Subject: Two-station dry blotter

Hello,

We sell disposable stacks for dry western blotting and need a bench transfer device to run them. It needs two stations that start and finish independently, because our customers queue at single ones. We plan on 3,000 a year.

The stack comes in a tray, 168 x 103 mm at the rim, 97 mm wide in the body and 12.4 mm deep. The positive pole is a copper tab, 17 mm wide, past one end. It faces up, 5.7 mm above the tray's underside. The negative pole is foil on the stack's upper face. Users will put trays in either way round, and both must work. A fresh stack is 20 mm high and soft, and it settles to about 15 mm. Gels measure up to 130 x 80 mm. They need even pressure, 60 to 140 N in all, and up to 30 V. Current starts at up to 5 A and falls during a run of up to 8 minutes. The gel must stay below 80 °C.

Users wear gloves and have one hand free, so no action may need over 40 N. A 90 N push on whatever holds a stack shut must do no harm, nor 35 N against anything standing open. Nobody may reach a live pole. With both trays in, 100 mL of spilt buffer must stay out of the electrics. Surfaces are wiped with alcohol.

Rooms run from 4 to 30 °C. Mains is 100 to 240 V through a C13 cord, and IEC 61010-1 applies. Run records go to a USB-A stick.

Closed, it may take 500 mm of bench depth, 340 mm of width and 210 mm of height. One person carries it, so 10 kg at most.

We aim at 700 euros ex works. Our maker is a plastics moulder who buys in his metal parts. His moulds take parts up to 500 x 350 mm, and two assemblers work with hand tools and an arbor press.

Regards

## Design

## What the stack demands

- **Pressure:** 60 to 140 N while the stack settles from 20 to 15 mm. A fixed gap can't do that, so the upper electrode must be sprung.
- **Either way round:** the tab may point forward or back, so each station needs a positive contact at both ends.
- **Power:** 30 V x 5 A = 150 W a station at the start. I size each converter for 35 V and 6.5 A. Two take 455 W, so a 600 W supply leaves room for losses.

## Two stations on one bench place

| Choice | Taken | Rejected, and why |
|---|---|---|
| Stations | side by side, a lid each | One behind the other, trays crosswise: about 420 mm deep, so it fits, but the open front lid stands before the rear station |
| Electronics | under the stations | Behind them: even on edge, the supply adds 41 mm of depth, while the height that the sloping screen needs stays empty under the stations |
| Pressing | springs, with a cam handle on the lid | Pushing the lid onto a catch: with the plate column's rubbing, 126 N x 168/312 = 68 N at the hand. Dead weights: 6 kg a station |
| Supply | one bought 48 V unit, a converter per station | An own mains supply: its design and approval don't suit 700 euros at this volume |

The case is 300 mm wide and 440 mm deep. It splits into a tub and a deck, each within the 500 x 350 mm mould limit. The lids are identical, so one set of tools serves both.

## Even pressure from 20 to 15 mm

A stainless plate, 80 x 200 x 1.5 mm, hangs with its heat sink on four shoulder screws. Its length covers the gel in both tray positions.

Four springs press it, of 1.1 mm wire, 11 mm outside, with 12 active coils. Each has 70,000 x 1.1⁴ / (8 x 9.9³ x 12) = 1.1 N/mm. From 42 mm free they are squeezed 16.5 mm over a 15 mm stack and 21.5 mm over a 20 mm one. That gives 73 and 95 N, plus about 7 N of weight. The plate has travel for 13.5 to 21 mm.

The stack's middle lies 23.5 mm off the plate's middle, so 73 N makes a moment of 1.7 N m. The springs alone would let the plate tip by 1.7 / (4 x 1,100 x 0.075²) = 0.069 rad, or 3.9°. A 10 mm column in a 20 mm long bush takes that moment instead. I estimate 0.2° of tilt is left.

The column rubs in its bush under that moment, and the rubbing adds to the load that causes it. At a friction of 0.1 a fresh stack gets 102/(1 - 2 x 0.1 x 23.5/20) = 133 N, and a settled one 80/(1 + 2 x 0.1 x 23.5/20) = 65 N. That is why the springs are so soft: with 7 coils and 36 mm free length, a fresh stack would get 162 N.

Below, a 2.5 mm steel bed backs the plastic floor and ties latch blocks and hinge posts together.

## Closing with one gloved hand

The handle turns 45° about pivots on the lid. Slots in its cheeks catch 4 mm pins in the latch blocks and draw the lid down the last 4 mm. That takes about 27° of turn, or 76 mm at the grip: a ratio of 19. With the column's rubbing, but without the plate's weight, a 20 mm stack loads the latch with (133 - 7) x 168/145 = 146 N, so the hand gives 8 N plus cam friction. Two friction pivots of 1.2 N m, which keep the handle raised, add 15 N. Past a crest, the pins drop into seats 0.2 mm deep, and the stack's reaction holds them there.

A 4 N m friction insert in the hinge holds the lid at any angle, against an estimated 2.6 N m of weight. One of 3 N m would let the lid fall if it came 20% low, at 2.4 N m; this one then still gives 3.2. It still has to be tested. Lifting the lid by its raised handle, 0.28 m from the hinge, then takes (4 + 2.6)/0.28 = 24 N. Closing it from 92° takes 16 N there. Square to the line from the hinge, that pull turns the handle with 16 x 0.15 = 2.4 N m, all that its two pivots hold, so the handle may fold before the lid moves; a level pull turns it with only about 1.6 N m. Whether it stays raised is to be tested; if it folds, the pivots must be stiffer. At 92°, fingers on the load frame land on the hinge posts.

## No current unless latched

A magnet in the handle's cheek works a sensor under the floor only with lid and handle both down. The sensor enables the converter and holds in a safety relay. Both poles also lift off with the lid.

The positive contacts are gilded beryllium copper loops. At 2 N/mm and 1.3 mm of spring, the one over the tab presses with 2.6 N.

## Heat

A full 150 W for 8 minutes is 72 kJ. The 0.42 kg sink stores about 380 J/K and would heat by 190 K alone, so it has fins and a 40 mm fan. Air enters at the lid's front edge and leaves at the back. The controller holds back at 70 °C, and a separate cut-out in the sink opens at 75 °C.

## Keeping buffer above the floor

The deck is a closed pan. Its screw holes open on plinths 5 mm above the floor, under O-rings, and the wire holes open 9 mm above it. About 62,000 mm² of free floor holds 310 mL to the plinths' height. Two trays displace some 155 mL of that.

## Pieces and processes

| Pieces | Material | Process, and what it asks |
|---|---|---|
| Tub, deck, bezel, lid covers and frames, handle shells | PC-ABS V0 | injection moulding; even walls, 1° draft |
| Handle cores, latch blocks | PA6-GF30 | injection moulding; slots and pin seats open toward slides |
| Load frames, hinge posts | aluminium A380 | die casting; bores reamed, threads tapped |
| Heat sinks | aluminium 6063-T6 | extruded and sawn; one section |
| Cathode plates | stainless 316 | blanked, studs welded on, passivated |
| Contacts | beryllium copper | stamped, then gilded |
| Chassis; bed | aluminium 5052-H32; galvanised steel | laser and brake; holes clear of bends |
| Base plate | galvanised steel | laser; flat, 4 mm |
| Hinge pins | stainless 303 | turned, hollow for the lid's wires |
| Plate springs | stainless 304 | coiled; clear of solid at full lift |
| Contact seals, bumpers, screw caps | silicone | compression moulding; oversize to grip |
| Plate seals, hinge grommets | EPDM | compression moulding |
| Fascia, display gasket, thermal pads | PC, foam, silicone | steel-rule die |
| Light pipe | acrylic | sawn from rod, ends polished |

The cost aim decides the sheet metal: 3,000 chassis and beds don't repay press tools. The load frames are cast because milling 6,000 hoods from solid would cost more.

Bought: supply, touch display, C14 inlet with switch and fuse, USB socket, fans, friction inserts, plate columns and their bushes, sensors, magnets, O-rings, feet and fasteners. Three circuit boards are made for the device.

## Order of assembly

1. Build plate, sink, springs and load frame into a pressing unit, then add sensors and fan. The free springs stand 5.5 mm too tall for the guide screws to start, so a hand first presses the frame down with 24 N.
2. Fit contacts and seals to the lid frame, lay in the pressing unit, pin on the hinge posts, wire it and screw on the cover.
3. Lower the bonded handle over its stop screws and screw in the pivots.
4. Fit bed, latch blocks, control panel, boards and lids to the deck.
5. Screw the base plate under the tub and glue the feet to it. Screw chassis and supply into the tub. Plug the halves together, close the case with eight screws from below and four at the back, and test earth bond, insulation and output.

Besides hand tools and the arbor press, the work needs a heated tip for the eight contact inserts.

## Check against the brief

| Target | Verdict |
|---|---|
| 500 x 340 x 210 mm closed | met: about 494 (over the base plate, without the mains plug) x 300 x 182.5 |
| 10 kg | to be weighed; 9.7 kg calculated, 1.0 kg of it the base plate |
| Two independent stations, tray either way round | to be tested; each station has its own converter, latch sensor, relay and fan, and both at full power take 455 of 600 W. Contacts at both ends reach the tab either way, but a fresh stack needs the 8 mm cam below |
| 60 to 140 N | to be tested; 80 to 102 N with the plate's weight, and 65 to 133 N with the column's rubbing at a friction of 0.1. Above a friction of about 0.115 a fresh stack would get more than 140 N, and at 0.1 springs 6% too strong do the same: (1.06 x 95 + 7)/0.765 = 141 N. So the bush must be longer |
| Even pressure | to be tested; the plate is only as wide as the gel, so tray play can leave an edge pressed by the pad alone. If that shows on the blot, the plate must be wider |
| 30 V, 5 A | to be tested; the converters are sized for 35 V and 6.5 A, and the lid's wires for 6.5 A |
| Gel below 80 °C | to be tested; the sensors sit in the sink, and sustained full current would make the controller hold back. The gel runs hotter than the sink, and holding back at 70 °C leaves 10 K for that drop; it must be worked out from the stack's data, which I have to ask of you |
| 40 N by hand | to be tested; estimates are 30 N to lift the handle and, with the 8 mm cam, 25 + 8 = 33 N to press it |
| Closing on a fresh stack | missed on paper; the plate touches about 6.5 mm early and the cam draws only 4, so unless the stack yields, the hand must first push the lid down with more than 40 N. The cam must draw 8 mm, since a turned tray puts the stack's middle 121 mm from the hinge, and 6.5 x 145/121 = 7.8 mm at the pins; that takes 146 x 8/76 = 15 N by hand instead of 8, and cheeks 4 mm deeper, with hollows for them in the pan's floor and the bed. Whether the stack's rear edge, which touches sooner, yields enough is to be tested |
| 90 N shut | to be tested; the handle's stops see about 280 N each |
| 35 N open | missed sideways: the feet stand 104 mm from the middle, so an open lid tips the device at 95 x 104/420 = 24 N. They must stand 35 x 420/95 = 155 mm out on a wider base plate, about 330 mm over the feet. From the front, to be tested; by the sum below, the front feet lift at about 39 N with both lids open. The lid's stops see about 560 N each |
| No live pole in reach; IEC 61010-1 | to be tested |
| 100 mL spill | met in the pan: about 150 mL with trays in; a spill over the lids or the control panel is to be tested |
| Alcohol wiping; 4 to 30 °C | to be tested; acetone is ruled out |
| C13 cord, 100 to 240 V; USB-A | met by the bought supply and sockets; writing the run records is to be tested |
| 700 euros | not costed; the bought supply, shared lid tools, laser-cut sheet and castings serve it, but parts, tools and labour must be priced before release |

With all feet under the case and no ballast, about 22 N on a handle, 390 mm up, or 20 N on a lid's front edge, 420 mm up, would lift the front feet once both lids are open. So a 4 mm steel base plate carries the feet, the rear ones 62 mm further back on two legs behind the case. It lies in a recess in the tub's underside, so it adds no height. Its 1.0 kg lies 280 mm ahead of the rear feet: the device stands (20 x 420 + 85 x 62 + 10 x 280)/420 = 39 N. The plate's screws end in closed bosses, so no metal leads from it into the case.

Trade-offs:
- Raised handles on open lids reach some 150 mm behind the case.
- The chamber isn't gas-tight, because the cathode gives off hydrogen. At 5 A for 8 minutes that is 0.3 L. This stays open until I have worked out that it can't gather to 4% in lid or case.
- To open a lid for service, the handle must come off first.

The model that follows doesn't have the 8 mm cam, the wider-set feet or the longer bush yet. I won't release it until all three are in.

design.py (build123d, millimetres) builds the pieces and their assembly, and ends with product, the parts list, where each made piece names the folder of its shop programs. Its other words: bodies: what moves as one, the first standing still; joins: how the copies of a body hold; joints: a tree, each at 0 in the pose drawn; stops: copies that meet at the end of a range; followers: pushed along until they touch; springs: their two ends; order: each copy with the way it comes from, and how far; show: about six seconds of the product at work; bends: pressed aside as the other moves; yearly: how many are made in a year; spec: the ratings, loads, sizes and flows of such a product; harnesses: wires and cables with their ends, holds and runs, cut to length. Part 1 of 3:

FILE: design.py
"""Two-station dry western blot transfer device. Lid pieces are built about the middle plane of their station."""
import math
from functools import cache

from build123d import *


CUT, KEEP = Mode.SUBTRACT, Mode.INTERSECT
SIDES = (-1, 1)
WALL, DRAFT, LEAST_DRAFT, PLAY = 2.5, 1, 0.6, 0.2
SLOPE = math.tan(math.radians(DRAFT))
BOSS_D, PILOT_D, CLEAR_D = 7.5, 2.8, 3.9  # for 3.5 thread-forming screws
SMALL_BOSS_D, SMALL_PILOT_D = 6.5, 2.3  # for 2.9 thread-forming screws
M3_CLEAR, M4_CLEAR, CAP_D, CAP_H = 3.4, 4.5, 9, 4
O_RING_BORE, O_RING_CORD, GLAND_D, GLAND_H = 4, 1.5, 7.8, 1.2  # round each screw that passes the pan

# Case
WIDTH, HEIGHT, REAR = 300, 182.5, 220
FLOOR_Z, DECK_Z, BROW_Z = 4, 120, 130
SEAM_Z = DECK_Z - WALL
LAP, SKIRT_T = 3, (WALL - PLAY) / 2  # the deck's skirt hangs over a tongue on the tub
CHIN_Y, BROW_Y = -206, -87
FACE_Y, FACE_Z, FACE_TILT, FACE_H, FACE_R, FACE_EDGE = -170, 77, 47, 146, 28, 6
FACE = Plane((0, FACE_Y, FACE_Z), (1, 0, 0), Vector(0, 0, 1).rotate(Axis.X, FACE_TILT))
PAN_W, PAN_Y, PAN_Z, PAN_WALL = 290.4, (-73, 214.8), 105, 2
STATION_X, STATION_Y = 72.5, 57
STATIONS = (-STATION_X, STATION_X)
PEDESTAL_W, PEDESTAL_FROM, PEDESTAL_TO, PEDESTAL_Z, MARK_Y = 24, 105, 124, 110, 118
PLINTH_Z = 110  # no hole in the pan opens lower
LAND_Z = 118  # where the lid's bumpers come down
FEET = [(s * 104, y) for s in SIDES for y in (-180, 265)]
BASE_T, BASE_X, BASE_Y, BASE_BAR_Y = 4, (91, 115), (-198, 276), -106  # a plate sunk into the tub's underside, with a leg to each rear foot
BASE_SCREWS = [(s * 108, y) for s in SIDES for y in (-140, 0, 185)]
PILLARS = {(s * 130, y): top for s in SIDES for y, top in ((-180, 48), (-62, 88), (10, 88), (165, 88))}  # place: height
USB_AT = (-142, 60)  # for a USB-A panel socket

# Control panel, in the face's own axes
BEZEL_W, BEZEL_H, BEZEL_R, BEZEL_T, TRIM = 282, 137, 23, 2, 4.5
FASCIA_T, GASKET_T = 1, 2
SCREEN_W, SCREEN_H = 154, 90
DISPLAY_W, DISPLAY_H, DISPLAY_FRONT, DISPLAY_BACK = 165, 100, -2 / 3 * GASKET_T, -9
DISPLAY_SCREWS = [(s * 90, t * 38) for s in SIDES for t in SIDES]
DISPLAY_SOCKET = (72, 0, DISPLAY_BACK - 7)
LAMP_AT, LAMP_D = (-104, 31), 5
HOOK_U, HOOK_V, HOOK_W, HOOK_L = 120, 48, 10, 10
LOGIC_SIZE, LOGIC_U, LOGIC_W = (160, 80), -34, -18
LOGIC_HOLES = [(x, y) for x in (-42, 74) for y in (-34, 34)]
PIPE_ENDS = (LOGIC_W + 2.5, BEZEL_T + FASCIA_T + 0.5)
BOARD_T, BOARD_HOLE = 1.6, 3.2

# Lid
LID_W, LID_Y, LID_Z, LID_R, COVER_WALL = 143, (-82, 216.5), 121, 12, 3
EDGE_R, BEVEL = 4, 10.5
HUMP_W, HUMP_FRONT, HUMP_R = 111, -66, 14
POCKET_Y, SWEEP_R = (17, 112), 52.5
VENTS, VENT_PITCH, VENT_W = 11, 5.4, 3
RECESS_W, RECESS_D, CHANNEL_W = 96, 2, 48
LID_SCREWS = [(s * 60, y) for s in SIDES for y in (0, 153)]
BUMPERS, BUMPER_L, BUMPER_W = [(s * 41, -67) for s in SIDES], 10, 5
BAFFLE_Y, WIRE_GAP_X = 0, 44
LID_OPEN = 92

# Hinge
HINGE_Y, HINGE_Z = 202, 136
POST_X, POST_W, POST_R, POST_CHEEK = 33, 27, 11.5, 6
POST_SCREWS = [(4, s * 7.5) for s in SIDES]
POST_TAP, POST_DRILL, POST_BORE = 12, 15, 10
FINGER_W, FINGER_R, RELIEF_W = 8, (8, 12.5), 4  # a finger on each lug lands on a shoulder of its post
SHOULDER_Z = FINGER_R[0] * math.cos(math.radians(LID_OPEN)) - FINGER_W / 2 * math.sin(math.radians(LID_OPEN))
HINGE_SCREWS = [(station + s * (POST_X + x), HINGE_Y + y) for station in STATIONS for s in SIDES for x, y in POST_SCREWS]
NOTCH_Y, NOTCH_Z = 188, 151
LUG_X, LUG_T, JOURNAL_D, SPIGOT_D, PIN_BORE = 23, 6, 12, 10, 7.5
PIN_HEAD_D, PIN_HEAD_T, PIN_EDGE = 14, 2, 0.3
WIRE_X, WIRE_HOLE, BUSH_D, GROMMET_BORE = -52, 8, 11, 6.2

# Handle and latch
HANDLE_FRONT, HANDLE_Z, HANDLE_R, GRIP_BACK = -129, 163, 18, -92
GRIP_L, GRIP_W, GRIP_D, ARM_FROM = 92, 18, 9, GRIP_BACK + 14
PIVOT_Y, PIVOT_Z, CHEEK_R, CHEEK_SLANT, HEEL_Y = 53, 141, 35, 48, 84
HUB_X, HANDLE_LIFT, GLUE_GAP = 66, 45, 0.2
STOP_D, STOP_HEAD, STOP_R, STOP_SPACER, COLLAR_D, PIN_CLEAR = 8.5, 5, 26.5, 6, 10, 11
PIVOT_D, PIVOT_HOLE = 12.8, 13.3
PIVOT_X, PIVOT_L, PIVOT_FLATS, PIN_SEAT_X = 57.5, 10.8, 11, (41, 50.2)
MAGNET_SIZE, MAGNET_X, MAGNET_R, MAGNET_ANGLE = (10, 8, 8), 60.3, 28.5, -14  # in the right cheek, one pole toward the rim
HANDLE_PINS = [(PIVOT_Y, PIVOT_Z), (PIVOT_Y - STOP_R, PIVOT_Z)]
EAVES_Z = HEIGHT - 1.5  # the cover's lip, which the handle's heel swings under
EAVES_Y = PIVOT_Y + math.sqrt(SWEEP_R ** 2 - (EAVES_Z - PIVOT_Z) ** 2)
STRIKE_D, STRIKE_L, STRIKE_R, HOOK_TIP, DRAW, SEAT = 4, 16, 27.5, 44, 4, 0.2
STRIKE_ANGLE = math.degrees(math.asin((STATION_Y - PIVOT_Y) / STRIKE_R))
STRIKE_Z = PIVOT_Z - STRIKE_R * math.cos(math.radians(STRIKE_ANGLE))
BAY_W, GUIDE_GAP, FLANK_Z, FLANK_L = 105, 98, 116.8, 144
BLOCK_L, BLOCK_Z, SIDE_BLOCK_W, TROUGH_L, STRIKE_WALL, BLOCK_SCREW_Y = 156, 119.5, 19.5, 70, 4.4, 68
CENTRE_BLOCK_W, BLOCK_WALL = 2 * STATION_X - BAY_W, 2
BLOCK_X = [s * (STATION_X + (BAY_W + SIDE_BLOCK_W) / 2) for s in (-1, 0, 1)]
BLOCK_SCREWS = [(x, STATION_Y + s * BLOCK_SCREW_Y) for x in BLOCK_X for s in SIDES]
BED_SCREWS = BLOCK_SCREWS + HINGE_SCREWS

# Cathode plate
PLATE_W, PLATE_L, PLATE_R, PLATE_T, PLATE_Z = 80, 200, 2.5, 1.5, 120
PAD_T, SINK_W, SINK_L, SINK_BASE, RAIL_W, RAIL_Z = 0.5, 76, 196, 4.5, 12, 132.5
FINS, FIN_FROM, FIN_PITCH, FIN_T, FIN_Z = 4, 8.5, 5.4, 2, 143  # each side of a middle rail
PLATE_GAP, COAMING_T, COAMING_Z, LIP_Z, LEDGE_Z = 1, 1.6, 132.5, 125, 126  # the plate's seal wipes a coaming
COLUMN_D, COLUMN_L, BEARING_D, BEARING_L, BEARING_TOP = 10, 50, 12, 20, 169.5  # the column keeps the plate parallel
PROBES, PROBE_H, PROBE_HOLE = [(0, -12), (0, -31)], 7, 15  # temperature sensor and cut-out, over the stack and ahead of the baffle
SINK_Z, RAIL_X = PLATE_Z + PLATE_T + PAD_T, (SINK_W - RAIL_W) / 2
GUIDES = [(s * RAIL_X, STATION_Y + t * 75) for s in SIDES for t in SIDES]
STUDS = [(-s * RAIL_X, STATION_Y + t * 50) for s in SIDES for t in SIDES]  # the first carries the cathode lead
PAD_HOLE, STUD_HOLE, STUD_RELIEF = 5, 3.4, 6.5
GUIDE_L, GUIDE_HOLE, TERMINAL_HOLE, PLATE_DROP = 30, 6.5, 10, 1.5
HOOD_W, HOOD_L, HOOD_Z, HOOD_TOP, HOOD_T = 100, 207, 127.5, 152, 3
EAR_FACE, LUG_FACE, LUG_HEEL = HOOD_W / 2 + 0.5, LUG_X + LUG_T + 0.1, [(HINGE_Y + 4, HOOD_Z), (HINGE_Y + 9.5, HINGE_Z - 3)]
EAR_Z = {y: z for (_, y), z in zip(LID_SCREWS, (HOOD_Z, HOOD_TOP - HOOD_T))}
TOWER_Z, PLATE_RISE = RAIL_Z + GUIDE_L - PLATE_DROP, HOOD_TOP - HOOD_T - FIN_Z
SPRING_D, SPRING_WIRE, SPRING_COILS, SPRING_FREE = 11, 1.1, 12, 42
SPRING_L = TOWER_Z - HOOD_T - RAIL_Z
FAN_S, FAN_T, FAN_PITCH, FAN_BORE, FAN_HUB = 40, 10, 32, 37.4, 21
FAN_Y, FAN_Z = 90, HOOD_TOP + 3
FAN_SCREWS = [(s * FAN_PITCH / 2, FAN_Y + s * FAN_PITCH / 2) for s in SIDES]

# Anode contacts: y runs outward from the middle of the station
SEAL_W, SEAL_Y, SEAL_T, SEAL_TAB_W = 34, (106, 123.5, 127), 3.5, 18
CONTACT_T, CONTACT_W, CONTACT_R, CONTACT_Z = 0.3, 11, 1, 127.5
BLADE_Y, SHOE_L, CONTACT_PRESS = 112, 4, 0.4
FOOT_W, FOOT_Y, LOOP_Y, LOOP_Z, LOOP_FREE = 31, (113, 121), 123.5, 132.5, 4.5  # free, the shoe hangs 0.9 lower than drawn
CONTACT_SCREWS, CONTACT_HOLE = [(s * 11.3, 117) for s in SIDES], 3.3
INSERT_D, INSERT_L, FLANGE_D, FLANGE_T = 5, 10, 7, 0.8  # the brass stands proud of the plastic at both ends

TRAY_L, TRAY_W, TRAY_RIM, TRAY_T, TRAY_Z, TAB_W, MESH_T = 168, 103, 3, 0.5, 117.4, 17, 0.2
TRAY_Y = STATION_Y - PEDESTAL_FROM + 0.5 + TRAY_L / 2 - TRAY_RIM
TAB_Z, GEL_Z, STACK_PAD = PEDESTAL_Z + TRAY_T + MESH_T, 113, (95, 150)

# Inside the base
CHASSIS_W, CHASSIS_Y, CHASSIS_Z, CHASSIS_T, PANEL_TOP = 204, (-120, 215), 16.5, 1.5, 95
CHASSIS_SCREWS = [(s * 85, y) for s in SIDES for y in (-100, 130)]
WINDOW_W, WINDOW_H, WINDOW_Z = 184, 72, 56
PANEL_SLOTS, PANEL_SLOT, PANEL_SLOT_Z = [x for x in range(-80, 30, 8)], (3, 40), 50
INLET_AT, INLET_CUT = (68, 52), (27.5, 47.5)
INLET_TABS = {"L": (-4, 17.5), "N": (4, 17.5), "PE": (0, -11.5)}
ROCKER_AT, ROCKER_THROW = (0, 14, 2), 18
EARTH_AT = (84, 160)
SUPPLY_SIZE, SUPPLY_Y = (124, 225, 41), -5
SUPPLY_TOP, TERMINAL_Y, TERMINAL_DROP = CHASSIS_Z + CHASSIS_T + SUPPLY_SIZE[2], 104, 13
SUPPLY_HOLES, SUPPLY_TAP = [(s * 25, t * 75) for s in SIDES for t in SIDES], 4  # a screw may enter no deeper
TERMINALS = [54.25 - 9.5 * k for k in range(9)]  # live, neutral, earth, three minus, three plus
FLOOR_HOLES = CHASSIS_SCREWS + [(x, SUPPLY_Y + y) for x, y in SUPPLY_HOLES]
BED_W, BED_Y, BED_T, BED_TAB, BED_LOW = 284, (-54, CHASSIS_Y[1] - CHASSIS_T), 2.5, 52, 79
BED_Z = PAN_Z - WALL - BED_T
HALL_AT, HALL_WINDOW = (64, 38.5), 30
BUSHES, BUSH_ENDS = [(station + WIRE_X, HINGE_Y) for station in STATIONS], (PLINTH_Z + 4, BED_Z - 1)
REAR_SCREWS = [(s * x, 86) for s in SIDES for x in (55, 85)]
POWER_SIZE, POWER_Y, POWER_Z = (136, 120), 85, 92
POWER_HOLES = [(s * 41, t * 55) for s in SIDES for t in SIDES]
POWER_SCREWS = [(x, POWER_Y + y) for x, y in POWER_HOLES]
CLIP_D, CLIP_T, CLIP_REACH = 5, 1.2, 10.5
LID_CLIP_Y, DECK_CLIP, DECK_CLIP_Z = 153, (-38, 170), 86
DECK_CLIP_SCREWS = [(station + DECK_CLIP[0] + CLIP_REACH, DECK_CLIP[1]) for station in STATIONS]
TIE_MOUNTS, TIE_H = [(s * 42, y) for s in SIDES for y in (75, 22)], 3.5
SUPPLY_TIES, BED_TIES = [(s * 20, 70) for s in SIDES], [(x, -45) for x in (-40, 40, -62)]

# Circuit
BUS_VOLTS, BLOT_VOLTS, BLOT_AMPS = 48, 30, 6.5
LINK_NETS, DISPLAY_NETS, USB_NETS = "GND RUN RELAY FAN LID VSET ISENSE VSENSE TEMP", "+5V TX RX GND", "VBUS DM DP GND"


def link_nets(station):
    return " ".join(net if net == "GND" else f"{net}{station}" for net in LINK_NETS.split())


# Features that many pieces share

def outline(points):
    """A face through (x, y) or (x, y, corner radius)."""
    with BuildSketch() as sketch:
        Polygon(*[p[:2] for p in points], align=None)
        for p in points:
            if len(p) > 2:
                fillet(sketch.vertices().sort_by_distance((*p[:2], 0))[0], p[2])
    return sketch.face()


def oblong(width, y0, y1, r, x=0):
    with BuildSketch() as sketch:
        with Locations((x, (y0 + y1) / 2)):
            RectangleRounded(width, abs(y1 - y0), r)
    return sketch.face()


def both_sides(half):
    return outline(half + [(-p[0], *p[1:]) for p in half[::-1] if p[0]])


def drafted(face, start, end, draft=DRAFT, plane=Plane.XY):
    """The face extruded from start to end along the plane's normal, narrowing on its way."""
    solid = Solid.extrude(face, (0, 0, abs(end - start)))
    if draft:
        solid = solid.draft(solid.faces().sort_by(Axis.Z)[1:-1], Plane.XY, draft)
    return plane.offset(start) * (solid if end > start else solid.mirror(Plane.XY))


def pad(width, y0, y1, z0, z1, r, x=0, draft=DRAFT):
    return drafted(oblong(width, y0, y1, r, x), z0, z1, draft)


def pegs(places, d, start, end, draft=0, plane=Plane.XY):
    """A round boss or hole at each place."""
    high = abs(end - start)
    peg = Solid.make_cone(d / 2, d / 2 - high * math.tan(math.radians(draft)), high) if draft else Solid.make_cylinder(d / 2, high)
    return [plane * Location((*p, start), (0 if end > start else 180, 0, 0)) * peg for p in places]


def rod(d, start, end, draft=0):
    return pegs([(0, 0)], d, start, end, draft)


def box(xs, ys, zs):
    return Pos(min(xs), min(ys), min(zs)) * Solid.make_box(*(abs(b - a) for a, b in (xs, ys, zs)))


def span(size, middle=0):
    return middle - size / 2, middle + size / 2


def across(face, half=WIDTH):
    """A side view (y, z), extruded to both sides."""
    return drafted(face, -half, half, 0, Plane.YZ)


def paired(solids):
    return [*solids, *(s.mirror(Plane.YZ) for s in solids)]


def in_stations(places):
    return [(station + x, y) for station in STATIONS for x, y in places]


def on_face(v, w):
    """The (y, z) of a point v up the sloping face and w out of it."""
    return tuple(FACE.from_local_coords((0, v, w)))[1:]


def round_pivot(angle, r):
    """The (y, z) of a point r from the handle's pivot, at an angle from straight down toward the rear."""
    return PIVOT_Y + r * math.sin(math.radians(angle)), PIVOT_Z - r * math.cos(math.radians(angle))


CONTACT_ENDS = [Location((0, STATION_Y, 0), (0, 0, turn)) for turn in (180, 0)]
USB_PLACE = Location((WIDTH / 2 - (SEAM_Z - USB_AT[1]) * SLOPE, *USB_AT), (0, 90 + DRAFT, 0)) * Rot(Z=90 + FACE_TILT)


# Case

@cache
def case_form(inset=0, round_face=True):
    """The outside of the base, or what lies an inset within it."""
    def section(top, bottom, top_r, bottom_r):
        corners = [(s * (WIDTH / 2 - inset - (SEAM_Z - z) * SLOPE), y, z) for s, (y, z) in ((-1, top), (-1, bottom), (1, bottom), (1, top))]
        face = Face(Wire.make_polygon(corners))
        face = face.fillet_2d(top_r - inset, face.vertices().group_by(Axis.Z)[-1])
        return face.fillet_2d(bottom_r - inset, face.vertices().group_by(Axis.Z)[0]).outer_wire()

    top, bottom, back, brow = BROW_Z - inset, FLOOR_Z + inset, REAR - inset, BROW_Y - 0.4 * inset
    with BuildPart() as form:
        add(Solid.make_loft([
            section(on_face(FACE_H / 2 - 0.45 * inset, -inset), on_face(0.7 * inset - FACE_H / 2, -inset), FACE_R, FACE_R),
            section((BROW_Y - 3, top), (CHIN_Y + 0.6 * inset, bottom), 16, 32),
            section((back, top), (back - 2, bottom), 8, 30)], ruled=True))
        fillet(form.faces().sort_by(Axis.Y)[-1].edges(), 5 - inset)
        if round_face:
            fillet(form.faces().sort_by_distance(FACE.origin)[0].edges(), FACE_EDGE - inset)
        step = BROW_Z - DECK_Z
        add(across(outline([(brow - step, top + step), (brow + step, top - step), (REAR + 5, top - step), (REAR + 5, top + step)])), mode=CUT)
    return form.part


def under_seam():
    """All that lies below the joint between tub and deck."""
    nose = on_face(-FACE_H, -WALL)
    return across(outline([nose, (2 * REAR, nose[1]), (2 * REAR, SEAM_Z), (BROW_Y - 12, SEAM_Z), on_face(FACE_H / 2 - FACE_R - 1, -WALL)]))


def skirt(play=0):
    """The outer half of the wall, just under the seam, along the sides and the back."""
    return box(span(2 * WIDTH), (PAN_Y[0] - play, 2 * REAR), (SEAM_Z - LAP, SEAM_Z)) - case_form(SKIRT_T + play)


def pillar_wells():
    return [peg for place, top in PILLARS.items() for peg in pegs([place], 13, FLOOR_Z - 1, top - WALL, DRAFT)]


def rear_window(out=5):
    return drafted(oblong(WINDOW_W, *span(WINDOW_H, WINDOW_Z), 5), -REAR - out, -CHASSIS_Y[1], 0, Plane.XZ)


def usb_window(out=5):
    return drafted(Pos(USB_AT) * Rot(Z=FACE_TILT) * oblong(16, *span(8), 1), WIDTH / 2 - 5, WIDTH / 2 + out, 0, Plane.YZ)


def base_outline(grow=0):
    (inner, outer), (front, back) = BASE_X, BASE_Y
    return both_sides([(outer + grow, front - grow, 12 + grow), (outer + grow, back + grow, 6), (inner - grow, back + grow, 6), (inner - grow, BASE_BAR_Y + grow, 6 - grow)])


def base_room(grow=0):
    """The recess for the base plate, open below and at the back."""
    return drafted(base_outline(grow + 2 * PLAY), FLOOR_Z - 1, FLOOR_Z + BASE_T + grow)


def make_tub():
    with BuildPart() as tub:
        add(case_form())
        pillars = [peg for place, top in PILLARS.items() for peg in pegs([place], 17, FLOOR_Z, top, DRAFT)]
        add(case_form(WALL, round_face=False).cut(*pillars, base_room(WALL)), mode=CUT)
        add(under_seam(), mode=KEEP)
        add([skirt(PLAY), base_room(), *pillar_wells(), *pegs(PILLARS, CLEAR_D, FLOOR_Z, SEAM_Z)], mode=CUT)
        add(pegs(CHASSIS_SCREWS, BOSS_D + 0.5, FLOOR_Z + 1, CHASSIS_Z, DRAFT))
        add(pegs(CHASSIS_SCREWS, PILOT_D, CHASSIS_Z, FLOOR_Z + WALL, LEAST_DRAFT), mode=CUT)
        add(pegs(BASE_SCREWS, BOSS_D + 0.5, FLOOR_Z + BASE_T + 1, FLOOR_Z + BASE_T + 13, DRAFT))  # closed on top
        add(pegs(BASE_SCREWS, PILOT_D, FLOOR_Z + BASE_T, FLOOR_Z + BASE_T + 10.5, LEAST_DRAFT), mode=CUT)
        add([pad(3, -175, -130, FLOOR_Z - 1, FLOOR_Z + BASE_T + WALL + 1, 1, x, 0) for x in range(-72, 73, 8)], mode=CUT)  # air inlet
        add([rear_window(), usb_window()], mode=CUT)
    return tub.part


def pan_room(grow=0):
    """The spill pan, less the pedestals that locate the trays' tabs, the hinge posts' plinths and the lands for the lids' bumpers."""
    front, rim = PAN_Y[0] - 9, min(grow, PAN_WALL)
    with BuildPart() as room:
        add(pad(PAN_W + 2 * rim, PAN_Y[0] - grow, PAN_Y[1] + rim, DECK_Z + (-1 if grow else 1), PAN_Z - grow, 6 + grow))
        for x in STATIONS:
            for s in SIDES:
                add(pad(PEDESTAL_W + 2 - 2 * grow, STATION_Y + s * (PEDESTAL_FROM + grow), STATION_Y + s * (PEDESTAL_TO - grow), PAN_Z - grow, PEDESTAL_Z - grow, 4 - grow, x, 10), mode=CUT)
                add(pad(POST_W + 3 - 2 * grow, HINGE_Y - POST_R - 2 + grow, REAR + 5, PAN_Z - grow, PLINTH_Z - grow, 3.5 - grow, x + s * (POST_X + POST_W / 2)), mode=CUT)
        add([pad(18 - 2 * grow, front, y + 7 - grow, PAN_Z - 3, LAND_Z - grow, 4 - grow, x) for x, y in in_stations(BUMPERS)], mode=CUT)
    return room.part


def panel_opening():
    reach = HOOK_V + HOOK_W / 2 + PLAY
    (y0, z0), (y1, z1) = on_face(-reach, 0), on_face(reach, -WALL)
    low = z0 - 25
    return pad(2 * (HOOK_U + PLAY + (z1 - low) * SLOPE), y0 - (z0 - low) * SLOPE, y1 + (z1 - low) * SLOPE, low, z1 + 6, 2.2)


def face_lips():
    """A lip down each side of the sloping face lies inside the tub's wall."""
    (y0, z0), (y1, z1) = (on_face(s * (FACE_H / 2 - FACE_R - 2), -WALL) for s in SIDES)
    x = WIDTH / 2 - WALL - PLAY - (SEAM_Z - z0) * SLOPE
    section = outline([(x, z0 + 1), (x - 0.1, z0 - LAP), (x - 1.4, z0 - LAP), (x - 1.5, z0 + 1)])
    return paired([Solid.extrude(Plane.XZ.offset(-y0) * section, ((z1 - z0) * SLOPE, y1 - y0, z1 - z0))])


def pan_holes():
    return pegs(BUSHES, WIRE_HOLE, *BUSH_ENDS, DRAFT) + pegs(BED_SCREWS, M4_CLEAR, PLINTH_Z, BED_Z, LEAST_DRAFT) + pegs(BED_SCREWS, GLAND_D, PLINTH_Z, PLINTH_Z - GLAND_H)


def make_deck():
    under = PAN_Z - 1
    with BuildPart() as deck:
        add(case_form())
        add([case_form(WALL), under_seam() - skirt()], mode=CUT)
        add([pan_room(WALL), *face_lips()])
        add(pan_room(), mode=CUT)
        with BuildSketch(Plane.XY.offset(PEDESTAL_Z)):  # a ringed plus shows where the tray's tab goes
            with Locations(*in_stations([(0, STATION_Y + s * MARK_Y) for s in SIDES])):
                Circle(4.5)
                Circle(3.7, mode=CUT)
                Rectangle(5, 1)
                Rectangle(1, 5)
        extrude(amount=-0.4, mode=CUT)
        for v in (-HOOK_V, HOOK_V):  # catches for the bezel's hooks
            (y0, z0), (y1, z1) = on_face(v - HOOK_W, -HOOK_L), on_face(v + HOOK_W / 2, -HOOK_L)
            catch = pad(4, y0 - 4, y1, z1 + 14, z0 - 6, 1, HOOK_U + 1.5) & FACE * box(span(WIDTH), span(FACE_H), (-HOOK_L, -1))
            add(paired(catch.solids()))
        add(panel_opening(), mode=CUT)
        for (x, y), top in PILLARS.items():
            boss, = pegs([(x, y)], BOSS_D, top + (16 if y > PAN_Y[0] else 20), top, LEAST_DRAFT)
            add(boss & case_form(SKIRT_T))
            add(pegs([(x, y)], PILOT_D, top, top + 12, LEAST_DRAFT), mode=CUT)
        for places, boss_d, pilot_d, z in ((DECK_CLIP_SCREWS, BOSS_D, PILOT_D, DECK_CLIP_Z), (in_stations(POWER_SCREWS), SMALL_BOSS_D, SMALL_PILOT_D, POWER_Z)):
            add(pegs(places, boss_d, under, z, LEAST_DRAFT))
            add(pegs(places, pilot_d, z, PAN_Z - WALL, LEAST_DRAFT), mode=CUT)
        add(pegs(BLOCK_SCREWS, 11, under, PLINTH_Z, DRAFT) + pegs(HINGE_SCREWS, 9, PLINTH_Z - 1, PAN_Z - WALL, DRAFT))
        for z in BUSH_ENDS:  # bushes keep the wires from spills and from the bed's edge
            add(pegs(BUSHES, BUSH_D, PLINTH_Z - 1, z, DRAFT))
        add(pan_holes(), mode=CUT)
    return deck.part


def cheek_trough(half, sides, wider=0, longer=0):
    width, x = (2 * (half - STRIKE_WALL), 0) if len(sides) > 1 else (4 * half, half + STRIKE_WALL)
    return pad(width + 2 * wider, *span(TROUGH_L + 2 * longer), BLOCK_Z - PAN_Z, -1, 1.5, x)


def strike_seat(half, side):
    seat, = pegs([(0, STRIKE_Z - PAN_Z)], STRIKE_D, side * (half - STRIKE_WALL - 1), side * WIDTH, plane=Plane.YZ)
    return seat


def block_holes():
    return pegs([(0, s * BLOCK_SCREW_Y) for s in SIDES], M4_CLEAR, 0, PLINTH_Z + WALL - PAN_Z)


def latch_block(half, sides):
    """A trough for the handle's cheek, with a seat for a strike pin and a sloping flank that guides the tray on each of its sides."""
    top, ledge, seat, screws = BLOCK_Z - PAN_Z, FLANK_Z - PAN_Z, PLINTH_Z - PAN_Z, [(0, s * BLOCK_SCREW_Y) for s in SIDES]
    reach = half + (BAY_W - GUIDE_GAP) / 2

    def flanks(inset):
        x0, x1 = inset - reach, reach - inset if 1 in sides else 0
        slope = drafted(both_sides([(reach, 0), (reach - inset + 0.4, 4), (reach - inset - 2.5, ledge - inset)]), *span(BLOCK_L), 0, Plane.XZ)
        return pad(x1 - x0, *span(FLANK_L - 2 * inset), 0, ledge - inset, 3 - inset, (x0 + x1) / 2) & slope

    with BuildPart() as block:
        add(pad(2 * half, *span(BLOCK_L), 0, top, 5))
        fillet(block.edges().group_by(Axis.Z)[-1], 1)
        add([flanks(0), *(pad(6, *span(9), 0, ledge, 1, s * (reach - 3.2)) for s in sides)])
        wells = pegs(screws, CAP_D + 3, top, seat, LEAST_DRAFT)
        bridge = pad(WIDTH, *span(STRIKE_D + 4), top, STRIKE_Z - PAN_Z - STRIKE_D, 1)
        room = pad(2 * (half - BLOCK_WALL), *span(BLOCK_L - 2 * BLOCK_WALL), 0, top - BLOCK_WALL, 3)
        add(room.cut(cheek_trough(half, sides, STRIKE_WALL, BLOCK_WALL), *wells), mode=CUT)
        add(flanks(BLOCK_WALL).cut(cheek_trough(half, sides, BLOCK_WALL, BLOCK_WALL), bridge, *wells), mode=CUT)
        add(cheek_trough(half, sides), mode=CUT)
        add(pegs(screws, CAP_D, top, seat + WALL, LEAST_DRAFT) + block_holes(), mode=CUT)
        add([strike_seat(half, s) for s in sides], mode=CUT)
    return block.part


def make_centre_block():
    return latch_block(CENTRE_BLOCK_W / 2, SIDES)


def make_side_block():
    return latch_block(SIDE_BLOCK_W / 2, (-1,))


def make_screw_cap():
    with BuildPart() as cap:
        add(rod(CAP_D + 0.4, 0, -CAP_H))
        fillet(cap.edges().sort_by(Axis.Z)[-1], 0.5)
        add(rod(7, -1.2, -CAP_H), mode=CUT)
    return cap.part


# Control panel

def hook_edge(v):
    """Where the edge of the deck's opening passes a hook."""
    return HOOK_U + (on_face(HOOK_V, 0)[1] - on_face(v, 0)[1]) * SLOPE


def hook_windows():
    return paired([box((hook_edge(v) - 0.3, hook_edge(v) + 2.5), span(HOOK_W, v), (-HOOK_L, BEZEL_T + FASCIA_T)) for v in (-HOOK_V, HOOK_V)])


def make_bezel():
    top = BEZEL_T + FASCIA_T
    with BuildPart() as bezel:
        add(pad(BEZEL_W, *span(BEZEL_H), 0, top, BEZEL_R))
        fillet(bezel.edges().group_by(Axis.Z)[-1], 2)
        add(pad(BEZEL_W - 2 * TRIM, *span(BEZEL_H - 2 * TRIM), BEZEL_T, top, BEZEL_R - TRIM, draft=0), mode=CUT)
        add(pad(DISPLAY_W + 3.6, *span(DISPLAY_H + 3.6), 0, DISPLAY_BACK + 0.5, 2.3, draft=LEAST_DRAFT))  # a rim stiffens the gasket's ledge
        add([pad(DISPLAY_W + 1.2, *span(DISPLAY_H + 1.2), DISPLAY_BACK, 0, 1, draft=LEAST_DRAFT), pad(SCREEN_W + 1, *span(SCREEN_H + 1), 0, top, 0.5, draft=0)], mode=CUT)
        add(pegs(DISPLAY_SCREWS, SMALL_BOSS_D, 0, DISPLAY_BACK, LEAST_DRAFT) + pegs([LAMP_AT], LAMP_D + 3.5, 0, DISPLAY_BACK, LEAST_DRAFT))
        add(pegs(DISPLAY_SCREWS, SMALL_PILOT_D, DISPLAY_BACK, 0.5, LEAST_DRAFT) + pegs([LAMP_AT], LAMP_D + 0.1, DISPLAY_BACK, top), mode=CUT)
        add(hook_windows(), mode=CUT)
        for v in (-HOOK_V, HOOK_V):  # snap hooks, each under a window
            edge = hook_edge(v)
            hook = outline([(edge - 1.8, 0), (edge - 1.4, -HOOK_L - 3), (edge - 0.3, -HOOK_L - 3), (edge + 1, -HOOK_L - 0.6), (edge + 1, -HOOK_L), (edge - 0.15, -HOOK_L), (edge - 0.3, 0)])
            add(paired([drafted(hook, *span(HOOK_W, -v), 0, Plane.XZ) & pad(9, *span(HOOK_W, v), 0, -HOOK_L - 3, 1, edge)]))
    return bezel.part


def make_fascia():
    inset = TRIM + PLAY
    with BuildPart() as fascia:
        with BuildSketch():
            RectangleRounded(BEZEL_W - 2 * inset, BEZEL_H - 2 * inset, BEZEL_R - inset)
            RectangleRounded(SCREEN_W + 3 * PLAY, SCREEN_H + 3 * PLAY, 0.5, mode=CUT)
            with Locations(LAMP_AT):
                Circle(LAMP_D / 2 + PLAY, mode=CUT)
        extrude(amount=FASCIA_T)
    return fascia.part


def make_display_gasket():
    with BuildPart() as gasket:
        with BuildSketch():
            RectangleRounded(DISPLAY_W, DISPLAY_H, 1)
            RectangleRounded(SCREEN_W + 2, SCREEN_H + 2, 1, mode=CUT)
        extrude(amount=GASKET_T)
    return gasket.part


def make_light_pipe():
    with BuildPart() as pipe:
        add(rod(LAMP_D, *PIPE_ENDS))
    return pipe.part


def bare_board(size, holes):
    with BuildPart() as board:
        with BuildSketch():
            Rectangle(*size)
            with Locations(*holes):
                Circle(BOARD_HOLE / 2, mode=CUT)
        extrude(amount=BOARD_T)
    return board.part


def make_logic_board():
    return bare_board(LOGIC_SIZE, LOGIC_HOLES)


def make_power_board():
    return bare_board(POWER_SIZE, POWER_HOLES)


# Sheet metal

def rear_openings():
    with BuildSketch() as openings:
        with Locations(INLET_AT):
            Rectangle(*INLET_CUT)  # for an IEC 60320 C14 inlet with switch and fuse
        with Locations(*[(x, PANEL_SLOT_Z) for x in PANEL_SLOTS]):
            SlotOverall(*PANEL_SLOT[::-1], rotation=90)
        with Locations(*REAR_SCREWS):
            SlotOverall(M3_CLEAR + 2, M3_CLEAR, rotation=90)
    return openings.sketch


def make_chassis():
    (front, back), t, z = CHASSIS_Y, CHASSIS_T, CHASSIS_Z
    with BuildPart() as chassis:
        add(across(outline([(front, z), (back, z, 2 * t), (back, PANEL_TOP), (back - t, PANEL_TOP), (back - t, z + t, t), (front, z + t)]), CHASSIS_W / 2))
        add(pegs(FLOOR_HOLES, M4_CLEAR, z, z + t) + pegs([EARTH_AT], 4, z, z + t), mode=CUT)
        with BuildSketch(Plane.XZ.offset(-back)):
            add(rear_openings())
        extrude(amount=t, mode=CUT)
    return chassis.part


def make_base_plate():
    """It carries the feet, two of them behind the case, and weighs the front down."""
    with BuildPart() as plate:
        with BuildSketch():
            add(base_outline())
            with Locations((0, -152.5)):
                RectangleRounded(151, 49, 3, mode=CUT)  # leaves the air inlet free
            with Locations(*BASE_SCREWS):
                Circle(CLEAR_D / 2, mode=CUT)
        extrude(amount=BASE_T)
    return plate.part


def bed_plan():
    (front, back), t = BED_Y, BED_T
    holes = {M4_CLEAR: HINGE_SCREWS, BUSH_D + 1: BUSHES, BOSS_D + 1: [*PILLARS, *DECK_CLIP_SCREWS, *in_stations(POWER_SCREWS)]}
    with BuildSketch() as plan:
        add(oblong(BED_W, front, back + 2, t))
        with Locations(*in_stations([(0, back)])):
            Rectangle(BED_TAB + 2 * t, 4 * t + 2, mode=CUT)
        with Locations(*in_stations([HALL_AT])):
            Rectangle(HALL_WINDOW, HALL_WINDOW, mode=CUT)  # keeps the steel away from the latch sensor
        for d, places in holes.items():
            with Locations(*places):
                Circle(d / 2, mode=CUT)
    return plan.sketch


def make_bed():
    """The lower platen: it backs the pan's floor, and ties latch blocks, hinge posts and chassis together."""
    back, t, top = BED_Y[1], BED_T, BED_Z + BED_T
    tab = outline([(back - 3 * t, top), (back, top, 2 * t), (back, BED_LOW), (back - t, BED_LOW), (back - t, BED_Z, t), (back - 3 * t, BED_Z)])
    with BuildPart() as bed:
        with BuildSketch(Plane.XY.offset(BED_Z)):
            add(bed_plan())
        extrude(amount=t)
        add([drafted(tab, *span(BED_TAB, x), 0, Plane.YZ) for x in STATIONS])
        add(pegs(REAR_SCREWS, 3, -back, t - back, plane=Plane.XZ) + pegs(BLOCK_SCREWS, 4, BED_Z, top), mode=CUT)
    return bed.part


# Lid

def lid_block(front, back, front_r, inset):
    """The drafted outside that lid and handle share."""
    half, low = LID_W / 2 - inset + 20 * SLOPE, LID_Z - 20
    front, back = front + inset - 20 * SLOPE, back - inset + 20 * SLOPE
    with BuildPart() as block:
        add(drafted(both_sides([(half, front, front_r - inset), (half, back, 7 - inset)]), low, HEIGHT - inset))
        fillet(block.edges().group_by(Axis.Z)[-1], EDGE_R - inset)
    return block.part


def slant_y(z, gap):
    """Where the slanted front edge of the handle's cheek, or a line a gap outside it, passes the height z."""
    return PIVOT_Y - (CHEEK_R + gap + (z - PIVOT_Z) * math.cos(math.radians(CHEEK_SLANT))) / math.sin(math.radians(CHEEK_SLANT))


def handle_relief(inset=0):
    """What the lid gives up to the handle, seen from the side."""
    gap, low, high = 1.5 + inset, LID_Z - 25, HEIGHT + 5
    shoulder, knee = HANDLE_Z - gap, LID_Z + 5 - 0.4 * inset
    front = [(HANDLE_FRONT, high), (HANDLE_FRONT, shoulder), (slant_y(shoulder, gap), shoulder, 45 - gap), (slant_y(knee, gap), knee), (slant_y(knee, gap) + 1, low)]
    if inset:
        return across(outline(front + [(POCKET_Y[1] + 0.7 * inset - 0.3, low), (POCKET_Y[1] + 0.7 * inset + 0.7, high)]))
    with BuildSketch() as relief:
        add(outline(front + [(EAVES_Y, low), (EAVES_Y, high)]))
        with BuildLine():
            Polyline((EAVES_Y, EAVES_Z), (EAVES_Y, low), (POCKET_Y[1] + 4, low), round_pivot(103, SWEEP_R))
            RadiusArc(round_pivot(103, SWEEP_R), (EAVES_Y, EAVES_Z), -SWEEP_R)
        make_face()
    return across(relief.face())


def belly(inset=0):
    """All that lies above the lid's underside, which is bevelled at both ends."""
    front, back, z, rise = LID_Y[0] + BEVEL + 0.4 * inset, LID_Y[1] - BEVEL - 0.4 * inset, LID_Z + inset, 120
    return across(outline([(front - rise, z + rise), (front, z), (back, z), (back + rise, z + rise)]))


def hump_half(z):
    return HUMP_W / 2 + (HEIGHT - z) * SLOPE


@cache
def lid_form(inset=0):
    low, top, back = LID_Z - 5, HEIGHT - inset, POCKET_Y[1] + 2 * HUMP_R
    with BuildPart() as hump:
        for z, front in ((low, LID_Y[0] + 1), (top, HUMP_FRONT)):
            with BuildSketch(Plane.XY.offset(z)):
                add(oblong(2 * (hump_half(z) - inset), front + inset, back, HUMP_R - inset))
        loft(ruled=True)
        fillet(hump.edges().group_by(Axis.Z)[-1], HEIGHT - EAVES_Z - 0.1)
    with BuildPart() as form:
        add(lid_block(*LID_Y, LID_R, inset))
        add(handle_relief(inset), mode=CUT)
        add(hump.part)
    return form.part


def hinge_notches(grow=0):
    return [pad(POST_W + 2.6 + 2 * grow, NOTCH_Y - grow, REAR + 5, LID_Z - 1, NOTCH_Z + grow, 1 + grow, s * (POST_X + POST_W / 2)) for s in SIDES]


def eaves_hollows():
    x0, x1 = hump_half(HEIGHT) - 0.7, LID_W / 2 - COVER_WALL
    return paired([pad(x1 - x0, EAVES_Y - 0.7, POCKET_Y[1], LID_Z - 1, HEIGHT - COVER_WALL, 0.8, (x0 + x1) / 2, LEAST_DRAFT)])


def exhaust_slots(out=1):
    return [drafted(oblong(VENT_W, 157, 173, 1.4, (k - VENTS // 2) * VENT_PITCH), -LID_Y[1] - out, 6 - LID_Y[1], 0, Plane.XZ) for k in range(VENTS)]


def baffle():
    """A wall across the cover keeps the fan's exhaust from the intake; it has a gap for a wire on each side."""
    wall = pad(LID_W, *span(2.2, BAFFLE_Y), HEIGHT - 1, HOOD_Z + HOOD_T + 0.5, 0.9, draft=LEAST_DRAFT)
    gaps = [pad(7, *span(9, BAFFLE_Y), HOOD_TOP, HOOD_TOP + 8.5, 1, s * WIRE_GAP_X) for s in SIDES]
    return wall.cut(pad(HOOD_W + 1, *span(9, BAFFLE_Y), HOOD_Z, HOOD_TOP + 0.5, 1), *gaps)


def make_lid_cover():
    with BuildPart() as cover:
        add(lid_form())
        land = drafted(oblong(18, LID_Z - 9, PIVOT_Z + 9, 8.9, PIVOT_Y), HUMP_W / 2, LID_W / 2, 0, Plane.YZ) & handle_opening(-2 * PLAY)  # centres the handle at its pivot
        add(paired(land.solids()))
        bosses = [peg for x, y in LID_SCREWS for peg in pegs([(x, y)], BOSS_D, EAR_Z[y] + HOOD_T, HEIGHT, -LEAST_DRAFT)]
        add(lid_form(COVER_WALL).cut(baffle(), *bosses), mode=CUT)
        add(belly(), mode=KEEP)
        add(eaves_hollows() + hinge_notches() + exhaust_slots(), mode=CUT)
        for (x, y), depth in zip(LID_SCREWS, (10, 26) * 2):
            add(pegs([(x, y)], PILOT_D, EAR_Z[y] + HOOD_T, EAR_Z[y] + HOOD_T + depth, LEAST_DRAFT), mode=CUT)
        add(pegs(HANDLE_PINS, PIN_CLEAR, *span(LID_W), plane=Plane.YZ), mode=CUT)
    return cover.part


def seal_outline(grow=0):
    (near, far, tab), half, tab_half = SEAL_Y, SEAL_W / 2 + grow, SEAL_TAB_W / 2 + grow
    return both_sides([(0, near - 1 - grow, 40 + grow), (half, near + 3 - grow, 3 + grow), (half, far + grow, 3 + grow), (tab_half, far + grow), (tab_half, tab + grow)])


def plate_outline(grow):
    return oblong(PLATE_W + 2 * grow, *span(PLATE_L + 2 * grow, STATION_Y), PLATE_R + grow)


def plate_recess(grow=0):
    """The shallow bed round the plate, which runs out between the hinges."""
    wide, narrow, back = RECESS_W / 2 + grow, CHANNEL_W / 2 + grow, STATION_Y + PLATE_L / 2
    return drafted(both_sides([(wide, STATION_Y - PLATE_L / 2 - 2 - grow, 1), (wide, back + 8 + grow / 2, 12), (narrow, back + 26 + grow / 2, 12), (narrow, REAR)]), LID_Z - 1, LID_Z + RECESS_D + grow, 0)


def loop_room(grow=0):
    return pad(CONTACT_W + 2 + 2 * grow, BLADE_Y - 3 - grow, LOOP_Y + 1.5 + grow, CONTACT_Z - 1, LOOP_Z + 1.8 + grow, 0.8 + grow)


def contact_pockets():
    with BuildPart() as pocket:
        add(drafted(seal_outline(), LID_Z - 1, LID_Z + SEAL_T))
        add(drafted(seal_outline(-0.8), LID_Z, CONTACT_Z + 1.5))
        add(pegs(CONTACT_SCREWS, 11, CONTACT_Z + FLANGE_T, CONTACT_Z + 2), mode=CUT)
        add(loop_room())
    return [end * pocket.part for end in CONTACT_ENDS]


def screw_wells():
    return [peg for x, y in LID_SCREWS for peg in pegs([(x, y)], CAP_D, LID_Z, EAR_Z[y] - 2, LEAST_DRAFT)]


def make_lid_frame():
    inside = LID_Z + 1
    with BuildPart() as frame:
        add(belly())
        add(belly(WALL), mode=CUT)
        add([plate_recess(WALL), *hinge_notches(2)])
        add([plate_recess(), *hinge_notches()], mode=CUT)
        add(belly(), mode=KEEP)
        add(lid_form(COVER_WALL + PLAY), mode=KEEP)
        for end in CONTACT_ENDS:
            add([end * s for s in (drafted(seal_outline(1.7), LID_Z, CONTACT_Z + 3.5) & belly(), loop_room(1.7), *pegs(CONTACT_SCREWS, 2 * INSERT_D + 0.4, CONTACT_Z, CONTACT_Z + INSERT_L - 0.5, DRAFT))])
            add([end * hole for hole in pegs(CONTACT_SCREWS, INSERT_D, LID_Z, CONTACT_Z + INSERT_L)], mode=CUT)
        for x, y in LID_SCREWS:
            add(pegs([(x, y)], CAP_D + 4, inside, EAR_Z[y], LEAST_DRAFT))
        add(contact_pockets() + screw_wells() + pegs(LID_SCREWS, CLEAR_D, LID_Z, HOOD_TOP), mode=CUT)
        side, back, root = (HOOD_W - WALL) / 2, STATION_Y + (HOOD_L - WALL) / 2, LID_Z + RECESS_D + 1
        add(paired([pad(1.6, BAFFLE_Y - 5, back + 2, root, HOOD_Z, 0.5, side)]) + [pad(2 * side, *span(1.6, back), root, HOOD_Z, 0.5)])  # ribs bear on the load frame and close the duct
        add(drafted(plate_outline(PLATE_GAP + COAMING_T), root, COAMING_Z, LEAST_DRAFT))
        add(drafted(plate_outline(PLATE_GAP), LID_Z + RECESS_D, COAMING_Z, -LEAST_DRAFT), mode=CUT)
        add([pad(BUMPER_L - 2, *span(BUMPER_W - 2, y), LID_Z, LID_Z + WALL, 1.4, x, 0) for x, y in BUMPERS], mode=CUT)
        add([*intake_slots(), pin_way()], mode=CUT)
    return frame.part


def pin_way():
    return across(Pos(X=HINGE_Y) * both_sides([(7, HINGE_Z - 7, 6.5), (7.5, NOTCH_Z + 5)]), POST_X + RELIEF_W + 0.5)


def intake_slots():
    return [pad(VENT_W + 0.2, LID_Y[0] + 4.7, LID_Y[0] + 9.7, LID_Z - 1, LID_Z + 11, 1.5, (k - VENTS // 2) * VENT_PITCH) for k in range(VENTS)]


def make_bumper():
    with BuildPart() as bumper:
        add(pad(BUMPER_L, *span(BUMPER_W), 0, LAND_Z - LID_Z - 0.3, 2.4, draft=0))
        fillet(bumper.edges().group_by(Axis.Z)[0], 1)
        add(pad(BUMPER_L - 1.7, *span(BUMPER_W - 1.7), 0, WALL, 1.5, draft=0))
        add(pad(BUMPER_L - 0.8, *span(BUMPER_W - 0.8), WALL, WALL + 1.5, 2, draft=30))  # barb
    return bumper.part


def make_contact():
    """From its foot the strip loops up and over, as a spring of 2 N/mm, and down to a shoe."""
    t, r, top, tip, y = CONTACT_T, CONTACT_R, CONTACT_Z, TAB_Z - CONTACT_PRESS, BLADE_Y
    outside = [(FOOT_Y[1], top - t), (LOOP_Y, top - t, r + t), (LOOP_Y, LOOP_Z, r + t), (y - t, LOOP_Z, r + t), (y - t, tip + t, r), (y - SHOE_L, tip + t)]
    inside = [(FOOT_Y[1], top), (LOOP_Y - t, top, r), (LOOP_Y - t, LOOP_Z - t, r), (y, LOOP_Z - t, r), (y, tip, r + t), (y - SHOE_L, tip)]
    with BuildPart() as contact:
        with BuildSketch(Plane.XY.offset(top)):
            add(oblong(FOOT_W, *FOOT_Y, 2))
            with Locations(*CONTACT_SCREWS):
                Circle(CONTACT_HOLE / 2, mode=CUT)
        extrude(amount=-t)
        add(across(outline(outside + inside[::-1]), CONTACT_W / 2))
    return contact.part


def make_contact_seal():
    """The origin is where the contact's blade leaves the seal."""
    far = SEAL_Y[1] - BLADE_Y
    with BuildPart() as seal:
        add(drafted(Pos(Y=-BLADE_Y) * seal_outline(0.5), 0, SEAL_T, 0))
        add(pad(14, far - 4, far, 0, -7, 1.9))  # pull tab
        fillet(seal.edges().group_by(Axis.Z)[0], 1)
        add(pad(CONTACT_W + 4, *span(7, -CONTACT_T / 2), SEAL_T, 0.6, 2), mode=CUT)  # a diaphragm lets the blade sway
        add(box(span(CONTACT_W - 0.2), span(CONTACT_T - 0.1, -CONTACT_T / 2), (0, SEAL_T)), mode=CUT)  # its slit grips the blade
    return seal.part


# Pressure plate and what carries it

def make_cathode_plate():
    with BuildPart() as plate:
        with BuildSketch():
            RectangleRounded(PLATE_W, PLATE_L, PLATE_R)
        extrude(amount=PLATE_T)
    return plate.part


def make_thermal_pad():
    with BuildPart() as sheet:
        with BuildSketch():
            RectangleRounded(SINK_W, SINK_L, 1)
            with Locations(*[(x, y - STATION_Y) for x, y in STUDS]):
                Circle(PAD_HOLE / 2, mode=CUT)
        extrude(amount=PAD_T)
    return sheet.part


def make_plate_seal():
    """A band round the sink, squeezed between the plate and the rails' ledges, with a lip that wipes the coaming."""
    low = PLATE_Z + PLATE_T
    with BuildPart() as seal:
        add([drafted(plate_outline(0), low, LEDGE_Z + 0.5, 0), drafted(plate_outline(PLATE_GAP + 0.25), *span(0.6, LIP_Z), 0)])
        add(box(span(SINK_W), span(SINK_L, STATION_Y), (low, RAIL_Z)), mode=CUT)
    return seal.part


def sink_section():
    half, roots = SINK_W / 2, [RAIL_Z] + [SINK_Z + SINK_BASE] * (FINS - 1) + [RAIL_Z]
    fins = [(FIN_FROM + k * FIN_PITCH + dx * FIN_T, z) for k in range(FINS) for dx, z in ((-0.55, roots[k]), (-0.35, FIN_Z), (0.35, FIN_Z), (0.55, roots[k + 1]))]
    right = fins + [(half + 1, RAIL_Z), (half + 1, LEDGE_Z), (half, LEDGE_Z), (half, SINK_Z)]
    return [(-x, z) for x, z in right] + right[::-1]


def make_heat_sink():
    with BuildPart() as sink:
        add(drafted(outline(sink_section()), *span(SINK_L, -STATION_Y), 0, Plane.XZ))
        add(pegs(GUIDES, 5, SINK_Z, RAIL_Z) + pegs(PROBES, 4, SINK_Z, RAIL_Z) + pegs([(0, STATION_Y)], COLUMN_D - 0.04, SINK_Z, RAIL_Z), mode=CUT)
        with Locations(*[Location((x, y, SINK_Z), (180, 0, 0)) for x, y in STUDS]):
            CounterSinkHole(STUD_HOLE / 2, STUD_RELIEF / 2, RAIL_Z - SINK_Z, 90)
    return sink.part


def hood_room(out=9):
    room = pad(HOOD_W - 2 * WALL, STATION_Y - HOOD_L / 2 - out, STATION_Y + HOOD_L / 2 - WALL, HOOD_Z, HOOD_TOP - HOOD_T, 2.5, draft=2)
    return room.fillet(1, room.edges().group_by(Axis.Z)[-1])


def backing(x):
    """A wall at x leans outward under what stands out from it."""
    return drafted(both_sides([(x, HOOD_Z), (x + 0.9, HOOD_TOP)]), -REAR, REAR, 0, Plane.XZ)


def coaming_room():
    return pad(PLATE_W + 2 * (PLATE_GAP + COAMING_T) + 1.5, STATION_Y, STATION_Y + HOOD_L / 2 + 1.5, HOOD_Z, COAMING_Z + PLAY, 0.8, draft=4)


def load_frame_casting():
    back, lug_x = STATION_Y + HOOD_L / 2, LUG_X + LUG_T / 2
    finger_z, finger_tip, tower_y = [HINGE_Z + r for r in FINGER_R], POST_X + RELIEF_W - 0.4, GUIDES[1][1] + 5
    with BuildPart() as casting:
        add(pad(HOOD_W, *span(HOOD_L, STATION_Y), HOOD_Z, HOOD_TOP, 5))
        seats = [pad(HOOD_W - 2 * PIN_SEAT_X[0] + 1, *span(15, y), HOOD_TOP, z - 7, 3, HOOD_W / 2, 2) for y, z in HANDLE_PINS]
        add([pad(2 * PIN_SEAT_X[1] + 0.26, *span(COLLAR_D + 2, y), HOOD_Z, z + COLLAR_D / 2 + 1, 0.5, draft=LEAST_DRAFT) for y, z in HANDLE_PINS])  # seats for the collars
        add(hood_room().cut(*paired(seats)), mode=CUT)
        add(paired((pad(5, *span(13, LID_SCREWS[1][1]), HOOD_Z, HOOD_TOP, 0.5, EAR_FACE) & backing(EAR_FACE)).solids()))
        for x, y in LID_SCREWS:
            add(pad(18, *span(12, y), EAR_Z[y], EAR_Z[y] + HOOD_T, 2, x - math.copysign(3, x)))
        arm = outline([(0, HOOD_TOP - 1), (back - 1.5, HOOD_TOP - 1), (back - 1.5, HOOD_Z), *LUG_HEEL, (HINGE_Y + 9, finger_z[1], 7), (back, TOWER_Z - 2), (0, TOWER_Z - 2)])
        add(paired((pad(LUG_T, tower_y, REAR, HOOD_Z, TOWER_Z, 1, lug_x) & across(arm)).solids()))
        add(paired((pad(4, *span(FINGER_W + 2, HINGE_Y - 0.3), HOOD_Z, finger_z[0], 0.5, LUG_FACE) & backing(LUG_FACE) & across(arm)).solids()))
        add(paired([pad(finger_tip - lug_x, *span(FINGER_W, HINGE_Y), *finger_z, 0.5, (finger_tip + lug_x) / 2, LID_OPEN - 90)]))
        add(pegs(GUIDES, SPRING_D + 7, HOOD_TOP, TOWER_Z, 2) + pegs([(0, STATION_Y)], BEARING_D + 8, HOOD_TOP, BEARING_TOP, 1.5) + pegs([(CLIP_REACH, LID_CLIP_Y)], 10, HOOD_TOP, FAN_Z, 3))
        add(pad(FAN_S + 1, *span(FAN_S + 1, FAN_Y), HOOD_TOP, FAN_Z, 4, draft=3))
        add(pegs(GUIDES, SPRING_D + 1.8, HOOD_TOP - HOOD_T, TOWER_Z - HOOD_T, 3) + pegs([(0, FAN_Y)], FAN_BORE, FAN_Z, HOOD_TOP - HOOD_T, 3), mode=CUT)
        add([coaming_room(), *pegs([(0, STATION_Y)], BEARING_D - 0.6, BEARING_TOP, HOOD_TOP - HOOD_T, 2.5)], mode=CUT)
    return casting.part
